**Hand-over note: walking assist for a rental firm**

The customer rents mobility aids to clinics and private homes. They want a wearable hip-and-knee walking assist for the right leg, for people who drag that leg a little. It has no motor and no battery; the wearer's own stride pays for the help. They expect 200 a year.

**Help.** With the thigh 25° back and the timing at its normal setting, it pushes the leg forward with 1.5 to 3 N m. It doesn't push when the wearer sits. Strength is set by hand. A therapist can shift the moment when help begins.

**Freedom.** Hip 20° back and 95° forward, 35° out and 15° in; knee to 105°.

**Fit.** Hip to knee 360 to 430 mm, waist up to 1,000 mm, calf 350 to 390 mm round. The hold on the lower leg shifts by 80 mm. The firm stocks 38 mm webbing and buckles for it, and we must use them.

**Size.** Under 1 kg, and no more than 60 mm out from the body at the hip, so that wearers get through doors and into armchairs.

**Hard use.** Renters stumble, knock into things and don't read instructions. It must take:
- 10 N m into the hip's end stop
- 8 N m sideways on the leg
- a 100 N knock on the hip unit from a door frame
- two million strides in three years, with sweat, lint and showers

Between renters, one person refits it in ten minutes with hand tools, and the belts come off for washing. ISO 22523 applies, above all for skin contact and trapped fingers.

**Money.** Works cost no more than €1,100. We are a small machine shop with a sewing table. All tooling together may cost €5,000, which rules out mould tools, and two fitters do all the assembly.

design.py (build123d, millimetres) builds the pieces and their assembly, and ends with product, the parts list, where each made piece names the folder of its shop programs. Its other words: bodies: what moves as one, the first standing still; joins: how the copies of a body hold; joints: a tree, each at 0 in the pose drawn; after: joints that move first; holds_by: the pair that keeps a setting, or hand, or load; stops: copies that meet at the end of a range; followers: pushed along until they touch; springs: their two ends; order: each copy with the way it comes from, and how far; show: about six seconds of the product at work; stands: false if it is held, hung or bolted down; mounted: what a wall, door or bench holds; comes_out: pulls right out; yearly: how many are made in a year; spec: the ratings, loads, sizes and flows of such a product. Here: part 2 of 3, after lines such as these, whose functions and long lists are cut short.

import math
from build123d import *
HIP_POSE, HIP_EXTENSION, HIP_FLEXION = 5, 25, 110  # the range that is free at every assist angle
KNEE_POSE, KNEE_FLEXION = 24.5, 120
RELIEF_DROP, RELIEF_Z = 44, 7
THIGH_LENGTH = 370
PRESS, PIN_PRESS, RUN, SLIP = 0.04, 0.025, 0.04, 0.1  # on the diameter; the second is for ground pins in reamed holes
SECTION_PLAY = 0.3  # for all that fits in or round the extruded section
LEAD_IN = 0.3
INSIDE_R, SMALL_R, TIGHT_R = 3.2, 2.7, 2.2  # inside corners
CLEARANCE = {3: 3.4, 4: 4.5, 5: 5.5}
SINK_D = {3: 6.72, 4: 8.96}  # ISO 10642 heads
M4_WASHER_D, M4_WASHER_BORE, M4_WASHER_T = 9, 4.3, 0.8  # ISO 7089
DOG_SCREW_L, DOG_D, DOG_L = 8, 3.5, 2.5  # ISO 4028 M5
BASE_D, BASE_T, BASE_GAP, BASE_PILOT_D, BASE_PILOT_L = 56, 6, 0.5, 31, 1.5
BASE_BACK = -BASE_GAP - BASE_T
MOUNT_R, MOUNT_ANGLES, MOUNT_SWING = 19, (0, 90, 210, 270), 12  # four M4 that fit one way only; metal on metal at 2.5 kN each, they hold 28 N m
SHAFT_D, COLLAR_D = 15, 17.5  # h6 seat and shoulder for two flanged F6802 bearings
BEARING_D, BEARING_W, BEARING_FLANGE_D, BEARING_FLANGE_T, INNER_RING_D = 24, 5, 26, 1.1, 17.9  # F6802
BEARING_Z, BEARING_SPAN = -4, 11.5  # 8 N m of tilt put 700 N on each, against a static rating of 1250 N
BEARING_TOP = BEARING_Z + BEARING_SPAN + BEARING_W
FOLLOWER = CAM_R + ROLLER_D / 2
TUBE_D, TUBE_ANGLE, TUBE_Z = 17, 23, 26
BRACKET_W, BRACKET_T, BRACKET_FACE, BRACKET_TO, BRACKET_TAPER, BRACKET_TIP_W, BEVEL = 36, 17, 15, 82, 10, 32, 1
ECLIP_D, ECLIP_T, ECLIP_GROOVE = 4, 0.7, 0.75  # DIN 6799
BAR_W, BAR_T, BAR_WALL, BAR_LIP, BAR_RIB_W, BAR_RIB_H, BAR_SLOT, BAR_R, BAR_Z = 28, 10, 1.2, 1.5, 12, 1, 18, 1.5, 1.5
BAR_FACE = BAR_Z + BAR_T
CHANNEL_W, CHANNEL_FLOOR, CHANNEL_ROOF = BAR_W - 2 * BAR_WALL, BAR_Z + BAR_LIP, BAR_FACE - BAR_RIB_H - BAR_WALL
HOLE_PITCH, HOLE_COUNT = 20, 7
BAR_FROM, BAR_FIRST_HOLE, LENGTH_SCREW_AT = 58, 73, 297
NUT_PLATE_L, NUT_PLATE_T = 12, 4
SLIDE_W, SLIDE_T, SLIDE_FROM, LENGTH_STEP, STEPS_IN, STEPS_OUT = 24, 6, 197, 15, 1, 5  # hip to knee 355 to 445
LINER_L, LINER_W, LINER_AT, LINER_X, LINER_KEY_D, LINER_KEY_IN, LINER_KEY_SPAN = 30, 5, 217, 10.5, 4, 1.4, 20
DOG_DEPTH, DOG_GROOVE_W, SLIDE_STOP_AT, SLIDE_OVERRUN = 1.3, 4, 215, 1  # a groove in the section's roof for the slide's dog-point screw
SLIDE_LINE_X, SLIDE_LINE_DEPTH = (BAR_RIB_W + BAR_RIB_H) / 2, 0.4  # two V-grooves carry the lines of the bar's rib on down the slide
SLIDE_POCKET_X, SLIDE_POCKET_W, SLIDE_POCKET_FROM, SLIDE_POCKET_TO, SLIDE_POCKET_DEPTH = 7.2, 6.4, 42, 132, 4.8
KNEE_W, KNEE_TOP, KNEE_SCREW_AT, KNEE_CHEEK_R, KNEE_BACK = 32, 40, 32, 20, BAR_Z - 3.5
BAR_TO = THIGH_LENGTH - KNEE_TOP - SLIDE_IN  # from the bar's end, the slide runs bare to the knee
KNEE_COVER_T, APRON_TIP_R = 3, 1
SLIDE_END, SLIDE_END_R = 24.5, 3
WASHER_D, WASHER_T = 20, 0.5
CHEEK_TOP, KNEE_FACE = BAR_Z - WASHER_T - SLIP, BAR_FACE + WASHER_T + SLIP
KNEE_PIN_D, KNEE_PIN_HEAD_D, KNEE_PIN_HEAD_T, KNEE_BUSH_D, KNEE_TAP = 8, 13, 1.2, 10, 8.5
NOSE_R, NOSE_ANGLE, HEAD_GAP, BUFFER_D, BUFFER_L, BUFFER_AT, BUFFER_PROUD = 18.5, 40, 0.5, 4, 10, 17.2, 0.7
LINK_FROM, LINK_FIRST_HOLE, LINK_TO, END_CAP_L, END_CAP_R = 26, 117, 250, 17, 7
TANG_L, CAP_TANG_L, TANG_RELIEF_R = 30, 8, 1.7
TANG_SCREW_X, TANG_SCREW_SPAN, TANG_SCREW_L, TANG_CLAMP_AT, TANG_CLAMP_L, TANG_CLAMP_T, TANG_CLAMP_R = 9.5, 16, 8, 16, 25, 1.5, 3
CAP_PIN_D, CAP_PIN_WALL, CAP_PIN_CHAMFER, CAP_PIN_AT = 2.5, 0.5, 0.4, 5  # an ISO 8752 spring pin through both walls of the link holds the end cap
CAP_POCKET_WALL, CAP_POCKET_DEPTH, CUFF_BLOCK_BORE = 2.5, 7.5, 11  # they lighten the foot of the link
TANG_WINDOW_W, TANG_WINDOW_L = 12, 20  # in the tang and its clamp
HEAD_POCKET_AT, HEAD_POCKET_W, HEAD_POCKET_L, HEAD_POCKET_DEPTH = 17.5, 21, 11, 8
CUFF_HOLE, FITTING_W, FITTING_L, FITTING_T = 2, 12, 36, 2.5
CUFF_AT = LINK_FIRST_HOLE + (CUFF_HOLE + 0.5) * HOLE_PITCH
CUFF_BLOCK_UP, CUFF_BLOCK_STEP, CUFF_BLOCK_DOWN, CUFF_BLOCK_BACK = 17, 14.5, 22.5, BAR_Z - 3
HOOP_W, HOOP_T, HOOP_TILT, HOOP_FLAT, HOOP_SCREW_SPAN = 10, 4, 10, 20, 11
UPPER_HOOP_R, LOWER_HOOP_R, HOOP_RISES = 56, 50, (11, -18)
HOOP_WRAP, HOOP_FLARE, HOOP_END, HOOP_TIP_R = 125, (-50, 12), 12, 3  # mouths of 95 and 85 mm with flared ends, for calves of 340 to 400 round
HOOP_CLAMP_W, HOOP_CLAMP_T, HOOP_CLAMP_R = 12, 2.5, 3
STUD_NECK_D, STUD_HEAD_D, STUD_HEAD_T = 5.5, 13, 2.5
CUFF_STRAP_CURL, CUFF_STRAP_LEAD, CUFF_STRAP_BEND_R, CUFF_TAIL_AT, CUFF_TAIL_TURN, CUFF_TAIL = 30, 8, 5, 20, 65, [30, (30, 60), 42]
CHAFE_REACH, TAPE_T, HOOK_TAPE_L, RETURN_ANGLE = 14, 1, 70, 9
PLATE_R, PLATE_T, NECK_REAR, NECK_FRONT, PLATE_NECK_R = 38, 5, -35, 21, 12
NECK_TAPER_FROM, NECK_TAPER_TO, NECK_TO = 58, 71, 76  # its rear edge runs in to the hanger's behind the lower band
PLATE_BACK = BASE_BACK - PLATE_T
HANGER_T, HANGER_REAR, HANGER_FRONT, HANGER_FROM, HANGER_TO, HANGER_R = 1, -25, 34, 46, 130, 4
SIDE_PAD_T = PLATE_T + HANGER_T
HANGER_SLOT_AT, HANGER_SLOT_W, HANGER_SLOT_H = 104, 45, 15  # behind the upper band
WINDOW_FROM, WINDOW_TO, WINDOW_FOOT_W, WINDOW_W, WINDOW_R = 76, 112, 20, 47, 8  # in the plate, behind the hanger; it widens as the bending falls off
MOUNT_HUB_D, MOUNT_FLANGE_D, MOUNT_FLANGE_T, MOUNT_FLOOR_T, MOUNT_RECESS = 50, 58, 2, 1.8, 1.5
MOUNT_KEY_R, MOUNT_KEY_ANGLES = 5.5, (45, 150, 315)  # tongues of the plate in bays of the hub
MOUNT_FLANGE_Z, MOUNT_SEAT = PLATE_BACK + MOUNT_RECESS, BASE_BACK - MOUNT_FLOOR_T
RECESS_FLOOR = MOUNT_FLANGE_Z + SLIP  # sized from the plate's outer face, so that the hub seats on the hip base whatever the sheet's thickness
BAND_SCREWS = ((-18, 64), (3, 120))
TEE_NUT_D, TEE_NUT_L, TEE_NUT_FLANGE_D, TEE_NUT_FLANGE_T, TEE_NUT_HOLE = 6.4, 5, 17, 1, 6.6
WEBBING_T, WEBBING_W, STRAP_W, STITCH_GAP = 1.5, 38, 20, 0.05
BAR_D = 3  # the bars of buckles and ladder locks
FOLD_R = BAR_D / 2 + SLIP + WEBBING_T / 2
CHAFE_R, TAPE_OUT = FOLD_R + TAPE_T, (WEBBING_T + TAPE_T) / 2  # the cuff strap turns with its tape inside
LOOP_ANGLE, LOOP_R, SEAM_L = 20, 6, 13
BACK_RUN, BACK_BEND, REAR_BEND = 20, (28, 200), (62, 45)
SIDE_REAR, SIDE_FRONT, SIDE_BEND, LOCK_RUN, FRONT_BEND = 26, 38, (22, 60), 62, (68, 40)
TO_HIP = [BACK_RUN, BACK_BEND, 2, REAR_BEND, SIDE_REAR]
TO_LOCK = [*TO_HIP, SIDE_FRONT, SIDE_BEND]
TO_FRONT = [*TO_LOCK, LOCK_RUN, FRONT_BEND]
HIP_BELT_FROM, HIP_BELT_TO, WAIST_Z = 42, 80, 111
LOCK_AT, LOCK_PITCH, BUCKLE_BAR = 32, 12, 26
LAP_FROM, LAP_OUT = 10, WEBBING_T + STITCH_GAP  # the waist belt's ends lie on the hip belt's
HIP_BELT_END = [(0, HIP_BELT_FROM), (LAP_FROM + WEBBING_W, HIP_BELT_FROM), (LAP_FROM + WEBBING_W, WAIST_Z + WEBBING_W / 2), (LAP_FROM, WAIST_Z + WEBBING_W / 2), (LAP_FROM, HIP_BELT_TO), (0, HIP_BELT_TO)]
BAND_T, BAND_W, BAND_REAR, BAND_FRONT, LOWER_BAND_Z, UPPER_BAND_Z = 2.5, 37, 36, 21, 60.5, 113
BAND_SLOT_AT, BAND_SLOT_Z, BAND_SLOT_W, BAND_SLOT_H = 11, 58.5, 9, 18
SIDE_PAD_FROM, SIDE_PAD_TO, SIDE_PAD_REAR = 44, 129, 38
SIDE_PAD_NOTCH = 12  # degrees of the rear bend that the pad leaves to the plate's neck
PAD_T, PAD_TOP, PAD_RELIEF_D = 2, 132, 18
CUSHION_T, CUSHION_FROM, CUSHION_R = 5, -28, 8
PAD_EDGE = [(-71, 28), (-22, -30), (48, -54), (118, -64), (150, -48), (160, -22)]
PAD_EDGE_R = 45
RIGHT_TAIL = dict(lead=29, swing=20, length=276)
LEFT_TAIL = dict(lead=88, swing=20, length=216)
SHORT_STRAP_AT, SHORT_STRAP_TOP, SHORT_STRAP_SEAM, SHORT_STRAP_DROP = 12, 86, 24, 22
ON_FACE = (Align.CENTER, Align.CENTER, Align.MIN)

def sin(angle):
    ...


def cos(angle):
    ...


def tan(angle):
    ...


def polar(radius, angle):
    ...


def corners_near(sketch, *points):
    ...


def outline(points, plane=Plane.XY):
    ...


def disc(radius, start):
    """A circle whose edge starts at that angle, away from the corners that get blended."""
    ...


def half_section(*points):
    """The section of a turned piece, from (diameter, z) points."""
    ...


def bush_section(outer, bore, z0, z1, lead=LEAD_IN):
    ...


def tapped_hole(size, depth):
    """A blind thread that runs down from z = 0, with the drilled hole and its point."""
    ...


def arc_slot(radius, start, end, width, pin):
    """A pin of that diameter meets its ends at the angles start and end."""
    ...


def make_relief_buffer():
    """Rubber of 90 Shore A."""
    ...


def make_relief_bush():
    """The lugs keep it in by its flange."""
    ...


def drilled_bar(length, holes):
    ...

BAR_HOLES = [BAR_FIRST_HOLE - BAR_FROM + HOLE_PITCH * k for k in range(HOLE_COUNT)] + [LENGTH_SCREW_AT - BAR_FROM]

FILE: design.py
LINK_HOLES = [LINK_FIRST_HOLE - LINK_FROM + HOLE_PITCH * k for k in range(HOLE_COUNT)]


DOG_FLOOR = CHANNEL_ROOF + DOG_DEPTH


def stop_groove():
    """The slide's stop screw runs in it, from just before the shortest setting to just past the longest."""
    travel = (STEPS_IN + STEPS_OUT) * LENGTH_STEP + 2 * SLIDE_OVERRUN
    with BuildSketch() as sketch:
        with Locations((0, BAR_FROM - SLIDE_STOP_AT - (STEPS_OUT - STEPS_IN) * LENGTH_STEP / 2)):
            SlotOverall(travel + DOG_D, DOG_GROOVE_W, rotation=90)
    return sketch.sketch


def make_thigh_bar():
    with BuildPart() as bar:
        add(drilled_bar(BAR_TO - BAR_FROM, BAR_HOLES))
        extrude(stop_groove(), DOG_FLOOR, dir=(0, 0, 1), mode=Mode.SUBTRACT)
    return bar.part


TANG_SCREWS = [(side * TANG_SCREW_X, end * TANG_SCREW_SPAN / 2 - TANG_CLAMP_AT) for end in (1, -1) for side in (-1, 1)]  # from the link's upper end
TANG_W, TANG_NECK_W, TANG_FLOOR, TANG_TOP = CHANNEL_W - SECTION_PLAY, BAR_SLOT - 2 * SECTION_PLAY, CHANNEL_FLOOR, CHANNEL_ROOF - 2 * SECTION_PLAY
CAP_PIN_Z = (TANG_FLOOR + TANG_TOP) / 2


def lip_notches():
    with BuildSketch() as sketch:
        with Locations((0, -TANG_CLAMP_AT)):
            with GridLocations(0, TANG_SCREW_SPAN, 1, 2):
                SlotCenterToCenter(2 * TANG_SCREW_X, CLEARANCE[3])
    return sketch.sketch


def make_shank_link():
    """The tang screws stand in four notches of its lips, and the end cap's pin in its walls."""
    length = LINK_TO - LINK_FROM
    with BuildPart() as link:
        add(drilled_bar(length, LINK_HOLES))
        extrude(Pos(0, 0, BAR_Z) * lip_notches(), BAR_LIP, dir=(0, 0, 1), mode=Mode.SUBTRACT)
        with Locations(Pos(0, CAP_PIN_AT - length, CAP_PIN_Z) * Rot(0, 90, 0)):
            Hole(CAP_PIN_D / 2)
    return link.part


def make_nut_plate():
    with BuildPart() as plate:
        with BuildSketch():
            RectangleRounded(CHANNEL_W - 2 * SECTION_PLAY, NUT_PLATE_L, 2)
        extrude(amount=NUT_PLATE_T)
        Hole(4 / 2)
    return plate.part


SLIDE_HOLES = [(0, THIGH_LENGTH - LENGTH_SCREW_AT + LENGTH_STEP * k) for k in range(-STEPS_IN, STEPS_OUT + 1)] + [(0, KNEE_SCREW_AT)]
SLIDE_STOP = (0, THIGH_LENGTH - SLIDE_STOP_AT)
LINER_KEYS = [(side * (LINER_X - LINER_KEY_IN), THIGH_LENGTH - LINER_AT + end * LINER_KEY_SPAN / 2) for side in (-1, 1) for end in (-1, 1)]


def slide_pockets():
    with BuildSketch() as sketch:
        with Locations(*[(side * SLIDE_POCKET_X, (SLIDE_POCKET_FROM + SLIDE_POCKET_TO) / 2) for side in (-1, 1)]):
            SlotOverall(SLIDE_POCKET_TO - SLIDE_POCKET_FROM, SLIDE_POCKET_W, rotation=90)
    return sketch.sketch


def slide_outline():
    top = THIGH_LENGTH - SLIDE_FROM
    with BuildSketch() as sketch:
        with Locations((0, (top + SLIDE_END) / 2)):
            RectangleRounded(SLIDE_W, top - SLIDE_END, SLIDE_END_R)
        with Locations(*[(side * (LINER_X + SLIDE_W / 2), THIGH_LENGTH - LINER_AT) for side in (-1, 1)]):
            RectangleRounded(SLIDE_W, LINER_L + 2 * INSIDE_R, INSIDE_R, mode=Mode.SUBTRACT)
    return sketch.sketch


def make_thigh_slide():
    """About the knee axis."""
    back = CHANNEL_ROOF - SLIDE_T
    with BuildPart() as slide:
        extrude(Pos(0, 0, back) * slide_outline(), SLIDE_T, dir=(0, 0, 1))
        extrude(Pos(0, 0, back) * slide_pockets(), SLIDE_POCKET_DEPTH, dir=(0, 0, 1), mode=Mode.SUBTRACT)
        with BuildSketch(Plane.XZ):
            with Locations(*[(side * SLIDE_LINE_X, CHANNEL_ROOF) for side in (-1, 1)]):
                RegularPolygon(SLIDE_LINE_DEPTH, 4)
        extrude(amount=THIGH_LENGTH - SLIDE_FROM, dir=(0, 1, 0), mode=Mode.SUBTRACT)
        with Locations(*SLIDE_HOLES):
            Hole(4 / 2)
        with Locations(SLIDE_STOP):
            Hole(5 / 2)
        with Locations(*LINER_KEYS):
            Hole(LINER_KEY_D / 2)
    return slide.part


def make_slide_liner():
    """Its two round keys are pressed into keyholes at the slide's edge."""
    with BuildPart() as liner:
        with BuildSketch() as sketch:
            Rectangle((CHANNEL_W - SECTION_PLAY) / 2 - LINER_X, LINER_L, align=(Align.MIN, Align.CENTER))
            fillet(sketch.vertices().group_by(Axis.X)[-1], 1)
            with GridLocations(0, LINER_KEY_SPAN, 1, 2):
                with Locations((-LINER_KEY_IN, 0)):
                    Circle((LINER_KEY_D + SLIP) / 2)
        extrude(amount=LINER_W)
    return liner.part


# ---------------------------------------------------------------- knee


def beside_nose(out, off):
    """A place along the face of the extension stop, and off it, with the knee straight."""
    return out * cos(NOSE_ANGLE) - off * sin(NOSE_ANGLE), out * sin(NOSE_ANGLE) + off * cos(NOSE_ANGLE)


BUFFER_PLACE = beside_nose(BUFFER_AT, BUFFER_D / 2)


def knee_body_outline():
    """Above the shank head. Its front face holds the buffer; its rear face stops the link in full flexion."""
    half, normal = KNEE_W / 2, 180 - KNEE_FLEXION
    rear = (-half, (BAR_W / 2 + half * cos(normal)) / sin(normal))
    front = beside_nose((half + BUFFER_PROUD * sin(NOSE_ANGLE)) / cos(NOSE_ANGLE), BUFFER_PROUD)
    with BuildSketch() as sketch:
        add(outline([(half, KNEE_TOP), (-half, KNEE_TOP), rear, polar(BAR_W / 2, normal), beside_nose(BAR_W / 2 - 1, BUFFER_PROUD), front]))
        Circle(BAR_W / 2 + HEAD_GAP, mode=Mode.SUBTRACT)
        fillet(corners_near(sketch, (half, KNEE_TOP), (-half, KNEE_TOP)), 2)
    return sketch.sketch


def knee_cheek_outline():
    with BuildSketch() as sketch:
        Rectangle(KNEE_W, KNEE_TOP, align=(Align.CENTER, Align.MIN))
        add(disc(KNEE_CHEEK_R, -90))
        fillet([v for v in sketch.vertices() if 0 < v.Y < KNEE_CHEEK_R], 2 * INSIDE_R)
        fillet(sketch.vertices().group_by(Axis.Y)[-1], 2)
    return sketch.sketch


def slide_socket():
    with BuildSketch() as sketch:
        with Locations((0, KNEE_TOP)):
            RectangleRounded(SLIDE_W + SLIP, 2 * (KNEE_TOP - SLIDE_END), SLIDE_END_R - 0.3)
    return sketch.sketch


def make_knee_block():
    up = (0, 0, 1)
    with BuildPart() as block:
        extrude(Pos(0, 0, KNEE_BACK) * knee_cheek_outline(), CHEEK_TOP - KNEE_BACK, dir=up)
        extrude(Pos(0, 0, CHEEK_TOP) * knee_body_outline(), KNEE_FACE - CHEEK_TOP, dir=up)
        extrude(Pos(0, 0, KNEE_BACK) * slide_socket(), CHANNEL_ROOF - KNEE_BACK, dir=up, mode=Mode.SUBTRACT)
        Hole(KNEE_PIN_D / 2)
        with Locations((0, KNEE_SCREW_AT)):
            Hole(CLEARANCE[4] / 2)
        with Locations((*BUFFER_PLACE, CHEEK_TOP)):
            Cylinder((BUFFER_D - SLIP) / 2, KNEE_FACE, align=ON_FACE, mode=Mode.SUBTRACT)
    return block.part


def make_knee_cover():
    """It ends round about the pivot, so that no corner stands out beside the link at any angle."""
    with BuildPart() as cover:
        with BuildSketch(Plane.XY.offset(KNEE_FACE)) as sketch:
            Rectangle(KNEE_W, KNEE_TOP, align=(Align.CENTER, Align.MIN))
            fillet(sketch.vertices().group_by(Axis.Y)[-1], 2)
            Circle(KNEE_W / 2)
        extrude(amount=KNEE_COVER_T, dir=(0, 0, 1))
        chamfer(cover.edges().group_by(Axis.Z)[-1], BEVEL)
        with Locations((0, 0, KNEE_FACE + KNEE_COVER_T)):
            CounterSinkHole(CLEARANCE[4] / 2, SINK_D[4] / 2, counter_sink_angle=90)
        with Locations((0, KNEE_SCREW_AT)):
            Hole(CLEARANCE[4] / 2)
    return cover.part


def make_knee_pin():
    seat, run, back = KNEE_PIN_D + PRESS, KNEE_PIN_D - RUN - PRESS / 2, KNEE_BACK - KNEE_PIN_HEAD_T
    with BuildPart() as pin:
        revolve(half_section((0, back), (KNEE_PIN_HEAD_D - 1, back), (KNEE_PIN_HEAD_D, back + 0.5), (KNEE_PIN_HEAD_D, KNEE_BACK), (seat, KNEE_BACK), (seat, CHEEK_TOP),
                             (run, CHEEK_TOP + LEAD_IN), (run, KNEE_FACE - LEAD_IN), (run - 2 * LEAD_IN, KNEE_FACE), (0, KNEE_FACE)), Axis.Z)
        with Locations((0, 0, KNEE_FACE)):
            add(tapped_hole(4, KNEE_TAP), mode=Mode.SUBTRACT)
    return pin.part


def make_knee_bush():
    with BuildPart() as bush:
        revolve(bush_section(KNEE_BUSH_D + PRESS, KNEE_PIN_D, 0, BAR_T), Axis.Z)
    return bush.part


def make_knee_washer():
    with BuildPart() as washer:
        Cylinder(WASHER_D / 2, WASHER_T, align=ON_FACE)
        Hole(KNEE_PIN_D / 2 + 0.15)
    return washer.part


def make_knee_buffer():
    with BuildPart() as buffer:
        Cylinder(BUFFER_D / 2, BUFFER_L, align=ON_FACE)
    return buffer.part


def tang_outline(length):
    """Relieved at the root, so that the bar's end reaches the shoulder."""
    with BuildSketch() as sketch:
        Rectangle(TANG_W, length, align=(Align.CENTER, Align.MAX))
        chamfer(sketch.vertices().group_by(Axis.Y)[0], BEVEL)
        with Locations(*[(side * TANG_W / 2, -TANG_RELIEF_R) for side in (-1, 1)]):
            Circle(TANG_RELIEF_R, mode=Mode.SUBTRACT)
    return sketch.sketch


def tang(length):
    """A plug for the bar's channel, running down from y = 0. It lies on the lips."""
    with BuildPart() as plug:
        extrude(Pos(0, 0, TANG_FLOOR) * tang_outline(length), TANG_TOP - TANG_FLOOR, dir=(0, 0, 1))
    return plug.part


def shank_head_outline():
    half, rise = BAR_W / 2, math.sqrt(NOSE_R ** 2 - (BAR_W / 2) ** 2)
    with BuildSketch() as sketch:
        add(disc(NOSE_R, 180))
        add(outline([(0, 0), (0, -LINK_FROM), (2 * NOSE_R, -LINK_FROM), polar(2 * NOSE_R, NOSE_ANGLE)]), mode=Mode.INTERSECT)
        Circle(half)
        Rectangle(BAR_W, LINK_FROM, align=(Align.CENTER, Align.MAX))
        fillet(corners_near(sketch, (half, -rise)), 2 * INSIDE_R)
    return sketch.sketch


def tang_window():
    with BuildSketch() as sketch:
        with Locations((0, -TANG_CLAMP_AT)):
            RectangleRounded(TANG_WINDOW_W, TANG_WINDOW_L, INSIDE_R)
    return sketch.sketch


def apron_outline():
    """The wedge that carries the cover's face on below the pivot; in full flexion its upper edge lies beside the cover's rear edge."""
    off, slope = KNEE_W / 2 + HEAD_GAP, 180 - KNEE_FLEXION
    rear, front = (off - LINK_FROM * sin(slope)) / cos(slope), (BAR_W / 2 * cos(slope) - off) / sin(slope)
    with BuildSketch() as sketch:
        add(outline([(rear, -LINK_FROM), (BAR_W / 2, -LINK_FROM), (BAR_W / 2, front)]))
        fillet(corners_near(sketch, (rear, -LINK_FROM), (BAR_W / 2, front)), APRON_TIP_R)
    return sketch.sketch


def head_pocket():
    with BuildSketch(Plane.XY.offset(BAR_Z)) as sketch:
        with Locations((0, -HEAD_POCKET_AT)):
            RectangleRounded(HEAD_POCKET_W, HEAD_POCKET_L, INSIDE_R)
    return sketch.sketch


def make_shank_head():
    with BuildPart() as head:
        extrude(Pos(0, 0, BAR_Z) * shank_head_outline(), BAR_T, dir=(0, 0, 1))
        extrude(Pos(0, 0, BAR_FACE) * apron_outline(), KNEE_FACE + KNEE_COVER_T - BAR_FACE, dir=(0, 0, 1))
        extrude(head_pocket(), HEAD_POCKET_DEPTH, mode=Mode.SUBTRACT)
        with Locations((0, -LINK_FROM)):
            add(tang(TANG_L))
            with Locations(*TANG_SCREWS):
                Hole(3 / 2)
        extrude(Pos(0, -LINK_FROM) * tang_window(), TANG_TOP, dir=(0, 0, 1), mode=Mode.SUBTRACT)
        Hole(KNEE_BUSH_D / 2)
    return head.part


def make_tang_clamp():
    """It lies on the back of the link's lips. Its screws stand over the lips, so that they bend neither it nor the section."""
    with BuildPart() as clamp:
        with BuildSketch():
            with Locations((0, -TANG_CLAMP_AT)):
                RectangleRounded(BAR_W, TANG_CLAMP_L, TANG_CLAMP_R)
            add(tang_window(), mode=Mode.SUBTRACT)
        extrude(amount=TANG_CLAMP_T)
        with Locations(*TANG_SCREWS):
            Hole(CLEARANCE[3] / 2)
    return clamp.part


# ---------------------------------------------------------------- shank and cuff


def cap_pocket():
    with BuildSketch(Plane.XY.offset(BAR_Z)) as sketch:
        with Locations((0, END_CAP_L / 2)):
            RectangleRounded(BAR_W - 2 * CAP_POCKET_WALL, END_CAP_L - 2 * CAP_POCKET_WALL, END_CAP_R - CAP_POCKET_WALL)
    return sketch.sketch


def make_end_cap():
    """Its tang points down from y = 0, like the shank head's."""
    with BuildPart() as cap:
        with BuildSketch(Plane.XY.offset(BAR_Z)) as sketch:
            Rectangle(BAR_W, END_CAP_L, align=(Align.CENTER, Align.MIN))
            fillet(sketch.vertices().group_by(Axis.Y)[-1], END_CAP_R)
        extrude(amount=BAR_T)
        chamfer(cap.edges().group_by(Axis.Z)[-1], BEVEL)
        extrude(cap_pocket(), CAP_POCKET_DEPTH, mode=Mode.SUBTRACT)
        add(tang(CAP_TANG_L))
        with Locations(Pos(0, -CAP_PIN_AT, CAP_PIN_Z) * Rot(0, 90, 0)):
            Hole(CAP_PIN_D / 2)
    return cap.part


CUFF_NECK_FROM, CUFF_NECK_TO, CUFF_STEP_TOP = BAR_Z - SECTION_PLAY, CHANNEL_FLOOR + 2 * SECTION_PLAY, TANG_FLOOR - SECTION_PLAY
CUFF_SCREWS = [(0, side * HOLE_PITCH / 2) for side in (1, -1)]
HOOP_SCREWS = [(side * HOOP_SCREW_SPAN / 2 * cos(HOOP_TILT), rise + side * HOOP_SCREW_SPAN / 2 * sin(HOOP_TILT)) for rise in HOOP_RISES for side in (-1, 1)]


def make_cuff_block():
    """Its lower end is stepped, to pass behind the end cap's tang at the last pair of holes."""
    length = CUFF_BLOCK_UP + CUFF_BLOCK_DOWN
    with BuildPart() as block:
        with BuildSketch(Plane.XY.offset(CUFF_BLOCK_BACK)):
            with Locations((0, CUFF_BLOCK_UP - length / 2)):
                RectangleRounded(TANG_W, length, 2)
        extrude(amount=CHANNEL_ROOF - CUFF_BLOCK_BACK)
        with Locations(*[(side * (TANG_NECK_W + BAR_W) / 2, 0, CUFF_NECK_FROM) for side in (-1, 1)]):
            Box(BAR_W, 2 * length, CUFF_NECK_TO - CUFF_NECK_FROM, align=ON_FACE, mode=Mode.SUBTRACT)
        with Locations((0, -CUFF_BLOCK_STEP, CUFF_STEP_TOP)):
            Box(BAR_W, length, BAR_T, align=(Align.CENTER, Align.MAX, Align.MIN), mode=Mode.SUBTRACT)
        Hole(CUFF_BLOCK_BORE / 2)
        with Locations(*CUFF_SCREWS):
            Hole(4 / 2)
        with Locations(*HOOP_SCREWS):
            Hole(3 / 2)
    return block.part


def make_cuff_fitting():
    with BuildPart() as fitting:
        with BuildSketch():
            SlotOverall(FITTING_L, FITTING_W, rotation=90)
        extrude(amount=FITTING_T)
        with Locations(*CUFF_SCREWS):
            Hole(CLEARANCE[4] / 2)
    return fitting.part


HOOP_CLAMP_HOLES = [Pos(side * HOOP_SCREW_SPAN / 2, 0, HOOP_CLAMP_T) for side in (-1, 1)]


def make_hoop_clamp():
    """It keeps the hoop flat on the block, so that the hoop doesn't bend at its screw holes."""
    with BuildPart() as clamp:
        with BuildSketch():
            RectangleRounded(HOOP_FLAT, HOOP_CLAMP_W, HOOP_CLAMP_R)
        extrude(amount=HOOP_CLAMP_T)
        with Locations(*HOOP_CLAMP_HOLES):
            CounterSinkHole(CLEARANCE[3] / 2, SINK_D[3] / 2, counter_sink_angle=90)
    return clamp.part


def make_strap_stud():
    """A binding post: its broad head clamps the strap's end, or the chafe, to the hoop for good."""
    top = WEBBING_T + STUD_HEAD_T
    with BuildPart() as stud:
        revolve(half_section((3, 0), (STUD_NECK_D, 0), (STUD_NECK_D, WEBBING_T), (STUD_HEAD_D, WEBBING_T), (STUD_HEAD_D, WEBBING_T + 0.8), (STUD_NECK_D, top), (3, top)), Axis.Z)
    return stud.part


# ---------------------------------------------------------------- strips: hoops, belts, straps and pads


def is_bend(step):
    return isinstance(step, tuple)


def run_length(steps):
    return sum(math.radians(abs(step[0])) * step[1] if is_bend(step) else step for step in steps)


def walk(pose, steps):
    """Where a run ends. A pose is x, y and a heading."""
    x, y, heading = pose
    for step in steps:
        turn = step[0] if is_bend(step) else 0
        chord = 2 * step[1] * sin(abs(turn) / 2) if is_bend(step) else step
        x, y, heading = x + chord * cos(heading + turn / 2), y + chord * sin(heading + turn / 2), heading + turn
    return x, y, heading


def aside(pose, out):
    x, y, heading = pose
    return x + out * sin(heading), y - out * cos(heading), heading


def widened(steps, out):
    """The run that lies further to the right, which on a belt is outward."""
    return [(step[0], step[1] + (out if step[0] > 0 else -out)) if is_bend(step) else step for step in steps]


def backward(steps):
    return [(-step[0], step[1]) if is_bend(step) else step for step in reversed(steps)]


def lane(pose, before, after, out=0):
    """The middle line of a strip, as its start and its run, from what lies before and after a known pose."""
    x, y, heading = walk((pose[0], pose[1], pose[2] + 180), backward(before))
    return aside((x, y, heading - 180), out), widened(before + after, out)


def upright(pose, z=0):
    """The plane of a strip at that pose: x along it, y up, z outward."""
    x, y, heading = pose
    return Plane(origin=(x, y, z), x_dir=(*polar(1, heading), 0), z_dir=(*polar(1, heading - 90), 0))


def strip_section(start, steps, thickness):
    with BuildSketch() as sketch:
        with BuildLine():
            for out in (-thickness / 2, thickness / 2):
                pose = aside(start, out)
                for step in widened(steps, out):
                    if is_bend(step):
                        ThreePointArc(pose[:2], walk(pose, [(step[0] / 2, step[1])])[:2], walk(pose, [step])[:2])
                    else:
                        Line(pose[:2], walk(pose, [step])[:2])
                    pose = walk(pose, [step])
            for end in (start, walk(start, steps)):
                Line(aside(end, -thickness / 2)[:2], aside(end, thickness / 2)[:2])
        make_face()
    return sketch.sketch


def strip(middle, thickness, width, z=0):
    with BuildPart() as part:
        extrude(Pos(0, 0, z - width / 2) * strip_section(*middle, thickness), width, dir=(0, 0, 1))
    return part.part


def sewn_loop(side):
    """Round a bar, back on to the strap, and sewn down."""
    gap = FOLD_R * (1 + cos(LOOP_ANGLE)) - LOOP_R * (1 - cos(LOOP_ANGLE)) - WEBBING_T - STITCH_GAP
    return [(side * (180 + LOOP_ANGLE), FOLD_R), gap / sin(LOOP_ANGLE), (-side * LOOP_ANGLE, LOOP_R), SEAM_L]


def strap_with_tail(middle, width, turn, tail, thickness=WEBBING_T, under=0):
    """Webbing that folds over outward on a slant where its run ends, turns down by that angle and goes on as the run tail; or a tape that lies so far under its middle."""
    start, steps = middle
    slant, radius = turn / 2, FOLD_R + under
    reach = width / 2 / tan(slant) + 1
    crease = upright(walk(start, steps)).location * Rot(0, 0, -slant)  # x along the fold
    drift = math.pi * FOLD_R / tan(slant)
    with BuildPart() as strap:
        add(strip(lane(start, [], steps[:-1], -under), thickness, width))
        for place, run in ((crease * Rot(0, 0, slant) * Rot(-90, 0, 0), lane((-steps[-1], 0, 0), [], [steps[-1] + reach], -under)),
                           (crease * Pos(drift, 0, 2 * FOLD_R) * Rot(0, 0, -slant) * Rot(-90, 0, 0), lane((-reach, 0, 0), [], [tail[0] + reach, *tail[1:]], under))):
            with BuildPart():
                add(place * strip(run, thickness, width))
                split(bisect_by=Plane(crease * Rot(-90, 0, 0)), keep=Keep.BOTTOM)
        for angle in range(0, 181, 15):
            with BuildSketch(Plane(crease * Pos(drift * angle / 180, radius * sin(angle), FOLD_R - radius * cos(angle)) * Rot(angle - 90, 0, 0))):
                Rectangle(width / sin(slant), thickness)
        loft()
    return strap.part


def hoop_half(radius):
    return [HOOP_FLAT / 2, (HOOP_WRAP, radius), HOOP_T, HOOP_FLARE, HOOP_END]


def hoop_lane(radius):
    return lane((0, 0, 0), hoop_half(radius)[::-1], hoop_half(radius), -HOOP_T / 2)


STUD_POSE = walk((0, 0, 0), [*hoop_half(UPPER_HOOP_R), -HOOP_END / 2])
STUD_PLANES = [upright(STUD_POSE), upright((-STUD_POSE[0], STUD_POSE[1], -STUD_POSE[2]))]
STUD_SCREW_PLACES = [plane.location * Pos(0, 0, -HOOP_T) * Rot(180, 0, 0) for plane in STUD_PLANES]
HOOP_CLAMP_PLACE = Pos(0, HOOP_T, 0) * Rot(-90, 0, 0)
HOOP_SCREW_PLACES = [HOOP_CLAMP_PLACE * hole for hole in HOOP_CLAMP_HOLES]


def hoop(radius):
    with BuildPart() as part:
        add(strip(hoop_lane(radius), HOOP_T, HOOP_W))
        tips = part.faces().sort_by(Axis.Y)[-2:]
        fillet([edge for tip in tips for edge in tip.edges().filter_by(Plane.XY)], HOOP_TIP_R)
        with Locations(*HOOP_SCREW_PLACES):
            Hole(CLEARANCE[3] / 2, HOOP_CLAMP_T + HOOP_T)
    return part.part


def make_upper_hoop():
    with BuildPart() as part:
        add(hoop(UPPER_HOOP_R))
        with Locations(*STUD_SCREW_PLACES):
            CounterSinkHole(CLEARANCE[3] / 2, SINK_D[3] / 2, HOOP_T + 1, counter_sink_angle=90)
    return part.part


def make_lower_hoop():
    return hoop(LOWER_HOOP_R)


STRAP_START = aside(STUD_POSE, WEBBING_T / 2)
STRAP_END = [(CUFF_STRAP_CURL, HOOP_FLARE[1] - WEBBING_T / 2), HOOP_END / 2]  # before the stud, it lies in the hoop's flare
STRAP_TURN = [CUFF_STRAP_LEAD, (180 - STUD_POSE[2], CUFF_STRAP_BEND_R)]
STRAP_CROSSING = walk(STRAP_START, STRAP_TURN)
CHAFE_BAR = (CHAFE_REACH - STRAP_CROSSING[0], STRAP_CROSSING[1] + CHAFE_R)
STRAP_SPAN = STRAP_CROSSING[0] - CHAFE_BAR[0]


def strap_return():
    """Round the bar of the chafe, down on to the hook tape, and on to where the tail folds away."""
    drop = CHAFE_R * (1 + cos(RETURN_ANGLE)) - LOOP_R * (1 - cos(RETURN_ANGLE)) - WEBBING_T - 2 * TAPE_T
    turn = [(180 + RETURN_ANGLE, CHAFE_R), drop / sin(RETURN_ANGLE), (-RETURN_ANGLE, LOOP_R)]
    return [*turn, CUFF_TAIL_AT - CHAFE_BAR[0] + walk((0, 0, 0), turn)[0]]


def cuff_strap_lane():
    """Drawn mirrored: from the front stud over the hoop's mouth, through the chafe, and back on to itself."""
    x, y, heading = STRAP_START
    start, steps = lane((-x, y, 180 - heading), STRAP_END, [])
    return start, [steps[0], steps[1] + CUFF_STRAP_LEAD, *backward(STRAP_TURN[1:]), STRAP_SPAN, *strap_return()]


def make_cuff_strap():
    start, steps = cuff_strap_lane()
    with BuildPart() as strap:
        add(strap_with_tail((start, steps), STRAP_W, CUFF_TAIL_TURN, CUFF_TAIL))
        with Locations(STUD_PLANES[1]):
            Hole(STUD_NECK_D / 2, WEBBING_T + 0.5)
        mirror(about=Plane.YZ, mode=Mode.REPLACE)
    return strap.part


# The belts are drawn about the middle of the wearer's back, with X forward; their runs follow the webbing's outer face.
BACK_POSE = (0, 0, -90)
HIP_SIDE, LOCK_SIDE, BELT_FRONT = (walk(BACK_POSE, steps) for steps in (TO_HIP, TO_LOCK, TO_FRONT))
FRONT_RUN = -BELT_FRONT[1]


def hip_belt_lane():
    half = [*TO_LOCK, LOCK_RUN]
    return lane(BACK_POSE, half[::-1], half, -WEBBING_T / 2)

def make_hip_belt():
    """Its ends rise behind the waist belt and are sewn into the seams of its loops, so that each ladder lock draws both belts.
    They are upright lengths of the same webbing, butted on and sewn through the hip pads."""
    with BuildPart() as belt:
        add(strip(lane(BACK_POSE, [], TO_LOCK, -WEBBING_T / 2), WEBBING_T, HIP_BELT_TO - HIP_BELT_FROM, (HIP_BELT_FROM + HIP_BELT_TO) / 2))
        rising = upright(LOCK_SIDE)
        extrude(outline(HIP_BELT_END, rising), WEBBING_T, dir=-rising.z_dir)
        mirror(about=Plane.XZ)
        with Locations(upright(HIP_SIDE)):
            with Locations(BAND_SCREWS[0]):
                Hole(TEE_NUT_HOLE / 2, 2 * WEBBING_T)
    return belt.part


def waist_belt_lane():
    """Before each loop it steps out, on to the end of the hip belt."""
    step = [2, (-LOOP_ANGLE, LOOP_R), (LAP_OUT - 2 * LOOP_R * (1 - cos(LOOP_ANGLE))) / sin(LOOP_ANGLE), (LOOP_ANGLE, LOOP_R)]
    half = [*widened(TO_LOCK, -WEBBING_T / 2), *step, LOCK_AT - walk((0, 0, 0), step)[0], *sewn_loop(-1)]
    return lane(aside(BACK_POSE, -WEBBING_T / 2), half[::-1], half)


def make_waist_belt():
    with BuildPart() as belt:
        add(strip(waist_belt_lane(), WEBBING_T, WEBBING_W, WAIST_Z))
        with Locations(upright(HIP_SIDE)):
            with Locations(BAND_SCREWS[1]):
                Hole(TEE_NUT_HOLE / 2, 2 * WEBBING_T)
    return belt.part


def pull_strap_lane(lead, swing):
    """From its loop on the buckle back to the ladder lock, round the middle bar and forward again."""
    to_buckle = [*widened([LOCK_RUN - LOCK_AT - LOCK_PITCH, FRONT_BEND, FRONT_RUN - BUCKLE_BAR], LAP_OUT + WEBBING_T / 2), *sewn_loop(-1)]
    x, y, heading = aside(walk(LOCK_SIDE, [LOCK_AT + LOCK_PITCH]), LAP_OUT + WEBBING_T / 2)
    return lane((x, y, heading + 180), backward(to_buckle), [(180, FOLD_R), lead, (swing, 20), WEBBING_W / 2 + 3])


def tail_run(length):
    return [length, *sewn_loop(1)]


def make_right_pull_strap(lead=RIGHT_TAIL["lead"], swing=RIGHT_TAIL["swing"], length=RIGHT_TAIL["length"]):
    return strap_with_tail(pull_strap_lane(lead, swing), WEBBING_W, 90, tail_run(length))


def make_left_pull_strap():
    with BuildPart() as strap:
        add(make_right_pull_strap(**LEFT_TAIL))
        mirror(about=Plane.XZ, mode=Mode.REPLACE)
    return strap.part


def short_strap_lane():
    """Drawn on its side: X runs up the belt, and -Y is outward."""
    return (SHORT_STRAP_TOP - SHORT_STRAP_SEAM, -WEBBING_T / 2, 0), [SHORT_STRAP_SEAM, (-180, FOLD_R), SHORT_STRAP_TOP - SHORT_STRAP_DROP, *sewn_loop(1)]


def make_short_strap():
    return strip(short_strap_lane(), WEBBING_T, STRAP_W)


def band_lane():
    return lane(HIP_SIDE, [2, (BAND_REAR, REAR_BEND[1]), SIDE_REAR], [SIDE_FRONT, (BAND_FRONT, SIDE_BEND[1])], SIDE_PAD_T + BAND_T / 2)


def band(z, screw):
    with BuildPart() as part:
        add(strip(band_lane(), BAND_T, BAND_W, z))
        with Locations(upright(HIP_SIDE)):
            with Locations(screw):
                Hole(CLEARANCE[5] / 2, 3 * PLATE_T)
    return part.part


def make_upper_band():
    return band(UPPER_BAND_Z, BAND_SCREWS[1])


def band_slot():
    with BuildSketch() as sketch:
        RectangleRounded(BAND_SLOT_W, BAND_SLOT_H, 2)
    return sketch.sketch


def make_lower_band():
    with BuildPart() as part:
        add(band(LOWER_BAND_Z, BAND_SCREWS[0]))
        extrude(upright(walk(HIP_SIDE, [SIDE_FRONT, (BAND_SLOT_AT, SIDE_BEND[1])]), BAND_SLOT_Z) * band_slot(), 3 * PLATE_T, mode=Mode.SUBTRACT)
    return part.part


def rear_pad_lane():
    return lane(walk(HIP_SIDE, [-SIDE_REAR]), [(SIDE_PAD_REAR, REAR_BEND[1])], [0.5], SIDE_PAD_T / 2)


def front_pad_lane():
    return lane(walk(HIP_SIDE, [HANGER_FRONT + 0.5]), [], [SIDE_FRONT - HANGER_FRONT - 0.5, SIDE_BEND], SIDE_PAD_T / 2)


def rear_pad_foot():
    """The part of its run that reaches down beside the plate's neck."""
    start, steps = rear_pad_lane()
    return start, [(SIDE_PAD_REAR - SIDE_PAD_NOTCH, steps[0][1])]


def make_rear_pad():
    with BuildPart() as pad:
        add(strip(rear_pad_lane(), SIDE_PAD_T, SIDE_PAD_TO - NECK_TO, (NECK_TO + SIDE_PAD_TO) / 2))
        add(strip(rear_pad_foot(), SIDE_PAD_T, NECK_TO - SIDE_PAD_FROM, (SIDE_PAD_FROM + NECK_TO) / 2))
    return pad.part


def make_front_pad():
    return strip(front_pad_lane(), SIDE_PAD_T, SIDE_PAD_TO - SIDE_PAD_FROM, (SIDE_PAD_FROM + SIDE_PAD_TO) / 2)


def hip_pad_lane():
    return lane(HIP_SIDE, [BACK_BEND, 2, REAR_BEND, SIDE_REAR], [SIDE_FRONT, SIDE_BEND, LOCK_RUN, FRONT_BEND, FRONT_RUN], -WEBBING_T - PAD_T / 2)


PAD_ZERO = run_length(hip_pad_lane()[1][:4])


def first_part(steps, length):
    """The beginning of a run, cut off at that length."""
    part = []
    for step in steps:
        share = min(1, length / run_length([step]))
        if share > 1e-9:
            part.append((step[0] * share, step[1]) if is_bend(step) else step * share)
        length -= run_length([step])
    return part


def pad_edge():
    """The lower edge of a hip pad laid flat: along the belt from the hip, and up."""
    with BuildLine() as edge:
        FilletPolyline(*PAD_EDGE, radius=PAD_EDGE_R)
    return edge.wire()


def pad_blank():
    """A hip pad laid flat along its lane."""
    (rear, _), (front, _) = PAD_EDGE[0], PAD_EDGE[-1]
    with BuildSketch() as sketch:
        with BuildLine():
            add(pad_edge())
            Polyline(PAD_EDGE[-1], (front, PAD_TOP), (rear, PAD_TOP), PAD_EDGE[0])
        make_face()
    return Pos(PAD_ZERO, 0) * sketch.sketch


def hip_pad():
    (start, steps), edge, count = hip_pad_lane(), pad_edge(), 70
    with BuildPart() as pad:
        for point in (edge.position_at(k / count) for k in range(count + 1)):
            x, y, heading = walk(start, first_part(steps, PAD_ZERO + point.X))
            with BuildSketch(upright((x, y, heading + 90), point.Y)):
                Rectangle(2 * PAD_T, PAD_TOP + PAD_T - point.Y, align=(Align.CENTER, Align.MIN))
        loft()
        add(strip((start, steps), PAD_T, 2 * PAD_TOP), mode=Mode.INTERSECT)
    return pad.part


def make_right_hip_pad():
    with BuildPart() as pad:
        add(hip_pad())
        with BuildSketch(upright(HIP_SIDE)):  # room for the tee nuts' bases, under the cushion
            with Locations(*BAND_SCREWS):
                Circle(PAD_RELIEF_D / 2)
        extrude(amount=-3 * PAD_T, mode=Mode.SUBTRACT)
    return pad.part


def make_left_hip_pad():
    with BuildPart() as pad:
        add(hip_pad())
        mirror(about=Plane.XZ, mode=Mode.REPLACE)
    return pad.part


def make_hip_cushion():
    """Cloth-faced foam between the wearer and all that is hard behind the hip plate."""
    with BuildPart() as cushion:
        with BuildSketch():
            with Locations(((SIDE_FRONT - SIDE_REAR) / 2, (CUSHION_FROM + PAD_TOP) / 2)):
                RectangleRounded(SIDE_FRONT + SIDE_REAR, PAD_TOP - CUSHION_FROM, CUSHION_R)
        extrude(amount=CUSHION_T)
    return cushion.part


# ---------------------------------------------------------------- hip plate, mount hub and hanger


def mount_slots(wider=0):
    """The hip base turns in these to set the angle at which the assist begins."""
    return [arc_slot(MOUNT_R, angle - MOUNT_SWING, angle + MOUNT_SWING, CLEARANCE[4] + wider, 4 + wider) for angle in MOUNT_ANGLES]


def mount_seats():
    return mount_slots(M4_WASHER_D - 4)


def mount_outline(more=0):
    """The hub's spigot and the plate's hole for it."""
    with BuildSketch() as sketch:
        add(disc((MOUNT_HUB_D + more) / 2, MOUNT_KEY_ANGLES[0]))
        with Locations(*[polar(MOUNT_HUB_D / 2, angle) for angle in MOUNT_KEY_ANGLES]):
            Circle(MOUNT_KEY_R - more / 2, mode=Mode.SUBTRACT)
        fillet(sketch.vertices(), INSIDE_R + more / 2)
    return sketch.sketch


def make_mount_hub():
    """Keyed into the hip plate. It takes the screws' whole clamp, and their heads lie sunk in it; the plate lies unsqueezed between its flange and the hip base."""
    back = MOUNT_FLANGE_Z - MOUNT_FLANGE_T
    with BuildPart() as hub:
        revolve(half_section((0, back), (MOUNT_FLANGE_D - 2 * BEVEL, back), (MOUNT_FLANGE_D, back + BEVEL), (MOUNT_FLANGE_D, MOUNT_FLANGE_Z), (0, MOUNT_FLANGE_Z)), Axis.Z)
        extrude(Pos(0, 0, MOUNT_FLANGE_Z) * mount_outline(PRESS), BASE_BACK - MOUNT_FLANGE_Z, dir=(0, 0, 1))
        Hole(BASE_PILOT_D / 2)
        chamfer(hub.edges().group_by(Axis.Z)[-1], LEAD_IN)
        for slot, seat in zip(mount_slots(), mount_seats()):
            extrude(Pos(0, 0, back) * slot, BASE_BACK - back, dir=(0, 0, 1), mode=Mode.SUBTRACT)
            extrude(Pos(0, 0, back) * seat, MOUNT_SEAT - back, dir=(0, 0, 1), mode=Mode.SUBTRACT)
    return hub.part


def plate_window():
    middle = (HANGER_REAR + HANGER_FRONT) / 2
    half = [(WINDOW_FOOT_W / 2, WINDOW_FROM), (WINDOW_W / 2, WINDOW_TO)]
    with BuildSketch() as sketch:
        add(outline([(middle + x, y) for x, y in half] + [(middle - x, y) for x, y in reversed(half)]))
        fillet(sketch.vertices(), WINDOW_R)
    return sketch.sketch


def make_hip_plate():
    """It takes the assist's reaction to both belts; its top lies behind the hanger. The relief hinge keeps sideways bending out of it in use."""
    flare = [(NECK_FRONT, HANGER_FROM), (HANGER_FRONT, HANGER_FROM + HANGER_FRONT - NECK_FRONT)]
    with BuildPart() as plate:
        with BuildSketch(Plane.XY.offset(PLATE_BACK)) as sketch:
            add(disc(PLATE_R, -90))
            add(outline([(NECK_REAR, 0), (NECK_FRONT, 0), *flare, (HANGER_FRONT, HANGER_TO), (HANGER_REAR, HANGER_TO), (HANGER_REAR, NECK_TAPER_TO), (NECK_REAR, NECK_TAPER_FROM)]))
            fillet([v for v in sketch.vertices() if 0 < v.Y < HANGER_TO - 1], PLATE_NECK_R)
            fillet(sketch.vertices().group_by(Axis.Y)[-1], HANGER_R)
            add([mount_outline(), plate_window()], mode=Mode.SUBTRACT)
        extrude(amount=PLATE_T, dir=(0, 0, 1))
        with Locations(*BAND_SCREWS):
            Hole(TEE_NUT_HOLE / 2)
        with Locations((0, 0, PLATE_BACK)):
            Cylinder(MOUNT_FLANGE_D / 2 + 2 * SLIP, RECESS_FLOOR - PLATE_BACK, align=ON_FACE, mode=Mode.SUBTRACT)
    return plate.part


def make_hanger():
    with BuildPart() as hanger:
        with BuildSketch():
            with Locations(((HANGER_REAR + HANGER_FRONT) / 2, (HANGER_FROM + HANGER_TO) / 2)):
                RectangleRounded(HANGER_FRONT - HANGER_REAR, HANGER_TO - HANGER_FROM, HANGER_R)
            with Locations(((HANGER_REAR + HANGER_FRONT) / 2, HANGER_SLOT_AT)):
                RectangleRounded(HANGER_SLOT_W, HANGER_SLOT_H, HANGER_R, mode=Mode.SUBTRACT)
        extrude(amount=HANGER_T)
        with Locations(*BAND_SCREWS):
            Hole(CLEARANCE[5] / 2)
    return hanger.part


# ---------------------------------------------------------------- bought parts


def screw(size, length, head, key, top, socket_depth):
    """A shank down from z = 0 under a head given as (diameter, z) points from the shank outward; key 0 is a cross recess."""
    tip = 0.12 * size
    with BuildPart() as part:
        revolve(half_section((0, -length), (size - 2 * tip, -length), (size, tip - length), *head, (0, top)), Axis.Z)
        with BuildSketch(Plane.XY.offset(top)):
            if key:
                RegularPolygon(key / 2, 6, major_radius=False)
            else:
                Rectangle(1.1 * size, size / 4)
                Rectangle(size / 4, 1.1 * size)
        extrude(amount=-socket_depth, mode=Mode.SUBTRACT)
    return part.part


def make_countersunk(size, length):
    return screw(size, length, [(size, (size - SINK_D[size]) / 2), (SINK_D[size], 0)], {3: 2, 4: 2.5}[size], 0, 0.44 * size)


def make_button(size, length):
    d, h = 1.9 * size, 0.55 * size
    return screw(size, length, [(size, 0), (d, 0), (d, 0.15 * h), (0.9 * d, 0.4 * h), (0.7 * d, 0.78 * h), (0.45 * d, h)], {3: 2, 4: 2.5, 5: 3}[size], h, 0.6 * h)


def make_pan_head(size, length):
    d, h = 2 * size, 0.775 * size
    return screw(size, length, [(size, 0), (d, 0), (d, 0.45 * h), (0.85 * d, 0.8 * h), (0.6 * d, h)], 0, h, 0.6 * h)


def make_cap_screw(size, length):
    d = 1.5 * size + 1
    return screw(size, length, [(size, 0), (d, 0), (d, 0.9 * size), (d - 0.5, size)], 2.5, size, 0.55 * size)


def make_set_screw(size, length):
    return screw(size, length, [(size, 0)], size / 2, 0, 2.3)


def make_dog_screw():
    with BuildPart() as part:
        add(make_set_screw(5, DOG_SCREW_L - DOG_L))
        with Locations((0, 0, -DOG_SCREW_L)):
            Cylinder(DOG_D / 2, DOG_L, align=ON_FACE)
    return part.part


def make_ring(outer, bore, height):
    with BuildPart() as ring:
        Cylinder(outer / 2, height, align=ON_FACE)
        Hole(bore / 2)
    return ring.part


def make_spring_pin():
    """Drawn as fitted, with its slit shut."""
    bore, tip = CAP_PIN_D - 2 * CAP_PIN_WALL, CAP_PIN_D - CAP_PIN_WALL
    with BuildPart() as pin:
        revolve(half_section((bore, 0), (tip, 0), (CAP_PIN_D, CAP_PIN_CHAMFER), (CAP_PIN_D, BAR_W - CAP_PIN_CHAMFER), (tip, BAR_W), (bore, BAR_W)), Axis.Z)
    return pin.part


def make_outer_ring():
    """With its shields; the flange is at z = 0."""
    shield, land = INNER_RING_D + 0.2, BEARING_D - 2.6
    with BuildPart() as ring:
        revolve(half_section((shield, 0.3), (land, 0.3), (land, 0), (BEARING_FLANGE_D, 0), (BEARING_FLANGE_D, BEARING_FLANGE_T), (BEARING_D, BEARING_FLANGE_T), (BEARING_D, BEARING_W),
                             (land, BEARING_W), (land, BEARING_W - 0.3), (shield, BEARING_W - 0.3)), Axis.Z)
    return ring.part


def make_e_clip():
    with BuildPart() as clip:
        add(make_ring(9, ECLIP_D, ECLIP_T))
        Box(9, 0.85 * ECLIP_D, 2, align=(Align.MIN, Align.CENTER, Align.CENTER), mode=Mode.SUBTRACT)
    return clip.part


def make_chafe():
    """In the upper hoop's frame: a tab on the rear stud, and the loop that hinges in its end."""
    x, y, heading = STRAP_START
    tab = walk((-x, y, 180 - heading), [-STUD_HEAD_D / 2]), [STUD_HEAD_D / 2 + CUFF_STRAP_LEAD, *backward(STRAP_TURN[1:])]
    hinge = (-STRAP_CROSSING[0], STRAP_CROSSING[1] + FOLD_R / 2)
    with BuildPart() as chafe:
        add(strip(tab, WEBBING_T, STRAP_W - 2))
        with BuildSketch(Plane.XY.offset(-STRAP_W / 2 - 0.5 - BAR_D), Plane.XY.offset(STRAP_W / 2 + 0.5)):
            SlotArc(Edge.make_line(hinge, CHAFE_BAR), BAR_D + 1)
        extrude(amount=BAR_D)
        with Locations(hinge, CHAFE_BAR):
            Cylinder(BAR_D / 2, STRAP_W + 2)
        with Locations(STUD_PLANES[1]):
            Hole(STUD_NECK_D / 2, WEBBING_T + 0.5)
    return chafe.part


def make_hook_tape():
    """In the upper hoop's frame, on the side of the strap that looks away from the calf."""
    return strip(lane(STRAP_CROSSING, [], [HOOK_TAPE_L], TAPE_OUT), TAPE_T, STRAP_W)


def make_loop_tape():
    """On the same side of the strap, from the end of the hook tape, through the chafe, to the tip of the tail."""
    run = (HOOK_TAPE_L - STRAP_CROSSING[0], STRAP_CROSSING[1], 0), [STRAP_SPAN - HOOK_TAPE_L, *strap_return()]
    with BuildPart() as tape:
        add(strap_with_tail(run, STRAP_W, CUFF_TAIL_TURN, CUFF_TAIL, TAPE_T, TAPE_OUT))
        mirror(about=Plane.YZ, mode=Mode.REPLACE)
    return tape.part


def make_tee_nut():
    """Stitched to the belt through the three holes of its base, so that it doesn't turn."""
    with BuildPart() as nut:
        revolve(half_section((5, -TEE_NUT_FLANGE_T), (TEE_NUT_FLANGE_D, -TEE_NUT_FLANGE_T), (TEE_NUT_FLANGE_D, 0), (TEE_NUT_D, 0), (TEE_NUT_D, TEE_NUT_L), (5, TEE_NUT_L)), Axis.Z)
        with PolarLocations(TEE_NUT_FLANGE_D / 2 - 2.3, 3):
            Hole(1)
    return nut.part


def make_ladder_lock(webbing):
    """About its first bar: X along the strap, Z outward. The strap turns round the second bar, and the lip pinches it."""
    gap, rail, lip = webbing + 1, 3, WEBBING_T + FOLD_R + WEBBING_T / 2
    with BuildPart() as lock:
        with BuildSketch(Plane.XZ.offset(gap / 2), Plane.XZ.offset(-gap / 2 - rail)) as rails:
            add(outline([(-3, -1.4), (LOCK_PITCH + 13, -1.4), (LOCK_PITCH + 13, lip + 2), (LOCK_PITCH, lip + 2), (-3, 3)]))
            fillet(rails.vertices(), 1)
        extrude(amount=rail, dir=(0, -1, 0))
        with BuildSketch(Plane.XZ):
            with Locations((0, 0), (LOCK_PITCH, WEBBING_T)):
                Circle(BAR_D / 2)
            with Locations((LOCK_PITCH + 9, lip + 1)):
                RectangleRounded(6, 2, 0.5)
        extrude(amount=gap / 2, both=True)
    return lock.part


def buckle_end(side):
    """The frame of a buckle half with the bar for its strap: X along the belt, Z outward."""
    with BuildPart() as end:
        with BuildSketch():
            with Locations((side * (BUCKLE_BAR - 3), 0)):
                RectangleRounded(12, WEBBING_W + 8, 2.5)
            with Locations((side * BUCKLE_BAR, 0)):
                Rectangle(9, WEBBING_W + 1, mode=Mode.SUBTRACT)
        extrude(amount=3.5, both=True)
        with Locations(Pos(side * BUCKLE_BAR, 0, 0) * Rot(90, 0, 0)):
            Cylinder(BAR_D / 2, WEBBING_W + 2)
    return end.part


def make_buckle_socket():
    with BuildPart() as socket:
        add(buckle_end(-1))
        Box(2 * (BUCKLE_BAR - 9), WEBBING_W + 4, 7.6)
        Box(2 * (BUCKLE_BAR - 9), WEBBING_W, 4.4, mode=Mode.SUBTRACT)
        with Locations(*[(-3, side * (WEBBING_W / 2 + 6)) for side in (-1, 1)]):
            Cylinder(11, 10, mode=Mode.SUBTRACT)
    return socket.part


def make_buckle_plug():
    with BuildPart() as plug:
        add(buckle_end(1))
        with BuildSketch():
            add(outline([(-12, -3), (BUCKLE_BAR - 8, -3), (BUCKLE_BAR - 8, 3), (-12, 3)]))
            for side in (-1, 1):
                add(outline([(x, side * y) for x, y in ((BUCKLE_BAR - 8, 14), (BUCKLE_BAR - 8, 17), (5, 17), (5, 20.5), (-3, 20.5), (-10, 15), (-10, 14))]))
        extrude(amount=2, both=True, dir=(0, 0, 1))
    return plug.part


# ---------------------------------------------------------------- where the links stand

SHANK_LEAN = KNEE_POSE - HIP_POSE
HIP_HEIGHT = THIGH_LENGTH * cos(HIP_POSE) + (LINK_TO + END_CAP_L - END_CAP_R) * cos(SHANK_LEAN) + (BAR_W / 2 - END_CAP_R) * sin(SHANK_LEAN) + END_CAP_R
PELVIS = Pos(0, 0, HIP_HEIGHT) * Rot(90, 0, 0)
THIGH = PELVIS * Rot(0, 0, HIP_POSE)
SADDLE = THIGH * Rot(0, 0, TUBE_ANGLE)
TUBE = SADDLE * Pos(0, 0, TUBE_Z) * Rot(90, 0, 0)
ROLLER = SADDLE * Pos(0, -FOLLOWER)
BRACKET = THIGH * Pos(0, -RELIEF_DROP)
RELIEF = BRACKET * Pos(0, 0, RELIEF_Z) * Rot(0, 90, 0)
KNEE = THIGH * Pos(0, -THIGH_LENGTH)
SHANK = KNEE * Rot(0, 0, -KNEE_POSE)
LINK = SHANK * Pos(0, -LINK_FROM)
CUFF = SHANK * Pos(0, -CUFF_AT)
HOOPS = [CUFF * Pos(0, rise, CUFF_BLOCK_BACK) * Rot(0, 0, HOOP_TILT) * Rot(-90, 0, 0) for rise in HOOP_RISES]
BELT = PELVIS * Pos(0, 0, PLATE_BACK) * upright(HIP_SIDE).location.inverse()
LOCK_POSE = aside(walk(LOCK_SIDE, [LOCK_AT]), LAP_OUT + FOLD_R - WEBBING_T / 2)
LOCKS = [BELT * upright(LOCK_POSE, WAIST_Z).location, BELT * upright((LOCK_POSE[0], -LOCK_POSE[1], -LOCK_POSE[2]), WAIST_Z).location * Rot(180, 0, 0)]
BUCKLE = BELT * upright(aside(walk(BELT_FRONT, [FRONT_RUN]), LAP_OUT + FOLD_R + WEBBING_T / 2), WAIST_Z).location
SHORT_STRAP = BELT * upright(walk(LOCK_SIDE, [SHORT_STRAP_AT])).location * Rot(0, 0, 90) * Rot(-90, 0, 0)
ADJUSTER = SHORT_STRAP * Pos(SHORT_STRAP_DROP, -WEBBING_T / 2 - 3 * FOLD_R) * Rot(90, 0, 0) * Rot(0, 0, 180)
LENGTH_SCREW = THIGH * Pos(0, -LENGTH_SCREW_AT, BAR_FACE)
CUFF_SCREW_PLACES = [CUFF * Pos(x, y, BAR_FACE + FITTING_T) for x, y in CUFF_SCREWS]

if __name__ == "__main__":
    m3x8, m3x10, m3x12 = make_countersunk(3, 8), make_countersunk(3, 10), make_cap_screw(3, 12)
    m4x10, m4_short_button, m4_long_button, m5_button = make_countersunk(4, 10), make_button(4, 8), make_button(4, 12), make_button(5, 10)
    m4_washer, m3_button, tee_nut, relief_buffer = make_ring(M4_WASHER_D, M4_WASHER_BORE, M4_WASHER_T), make_button(3, TANG_SCREW_L), make_tee_nut(), make_relief_buffer()
    inner_ring, outer_ring, ladder_lock = make_ring(INNER_RING_D, SHAFT_D, BEARING_W), make_outer_ring(), make_ladder_lock(WEBBING_W)
    relief_bush, liner, knee_washer, stud, hoop_clamp = make_relief_bush(), make_slide_liner(), make_knee_washer(), make_strap_stud(), make_hoop_clamp()
    bearings = [PELVIS * Pos(0, 0, BEARING_Z), PELVIS * Pos(0, 0, BEARING_TOP) * Rot(0, 180, 0)]
    assembly = Compound(children=[
        BELT * make_hip_belt(),  # Hip belt-1
        BELT * make_waist_belt(),  # Waist belt-1
        BELT * make_right_hip_pad(),  # Right hip pad-1
        BELT * make_left_hip_pad(),  # Left hip pad-1
        PELVIS * Pos(0, 0, PLATE_BACK - WEBBING_T - PAD_T - CUSHION_T) * make_hip_cushion(),  # Hip cushion-1
        BELT * make_rear_pad(),  # Rear pad-1
        BELT * make_front_pad(),  # Front pad-1
        BELT * make_lower_band(),  # Lower band-1
        BELT * make_upper_band(),  # Upper band-1
        BELT * Pos(0, 0, WAIST_Z) * make_right_pull_strap(),  # Right pull strap-1
        BELT * Pos(0, 0, WAIST_Z) * make_left_pull_strap(),  # Left pull strap-1
        *[place * ladder_lock for place in LOCKS],  # Ladder lock
        BUCKLE * make_buckle_socket(),  # Buckle socket-1
        BUCKLE * make_buckle_plug(),  # Buckle plug-1
        SHORT_STRAP * make_short_strap(),  # Short strap-1
        ADJUSTER * make_ladder_lock(STRAP_W),  # Strap adjuster-1
        PELVIS * Pos(0, 0, BASE_BACK) * make_hanger(),  # Hanger-1
        PELVIS * make_hip_plate(),  # Hip plate-1
        *[PELVIS * Pos(x, y, PLATE_BACK - WEBBING_T) * tee_nut for x, y in BAND_SCREWS],  # Tee nut
        *[PELVIS * Pos(x, y, BASE_BACK + HANGER_T + BAND_T) * m5_button for x, y in BAND_SCREWS],  # Band screw
        PELVIS * make_mount_hub(),  # Mount hub-1
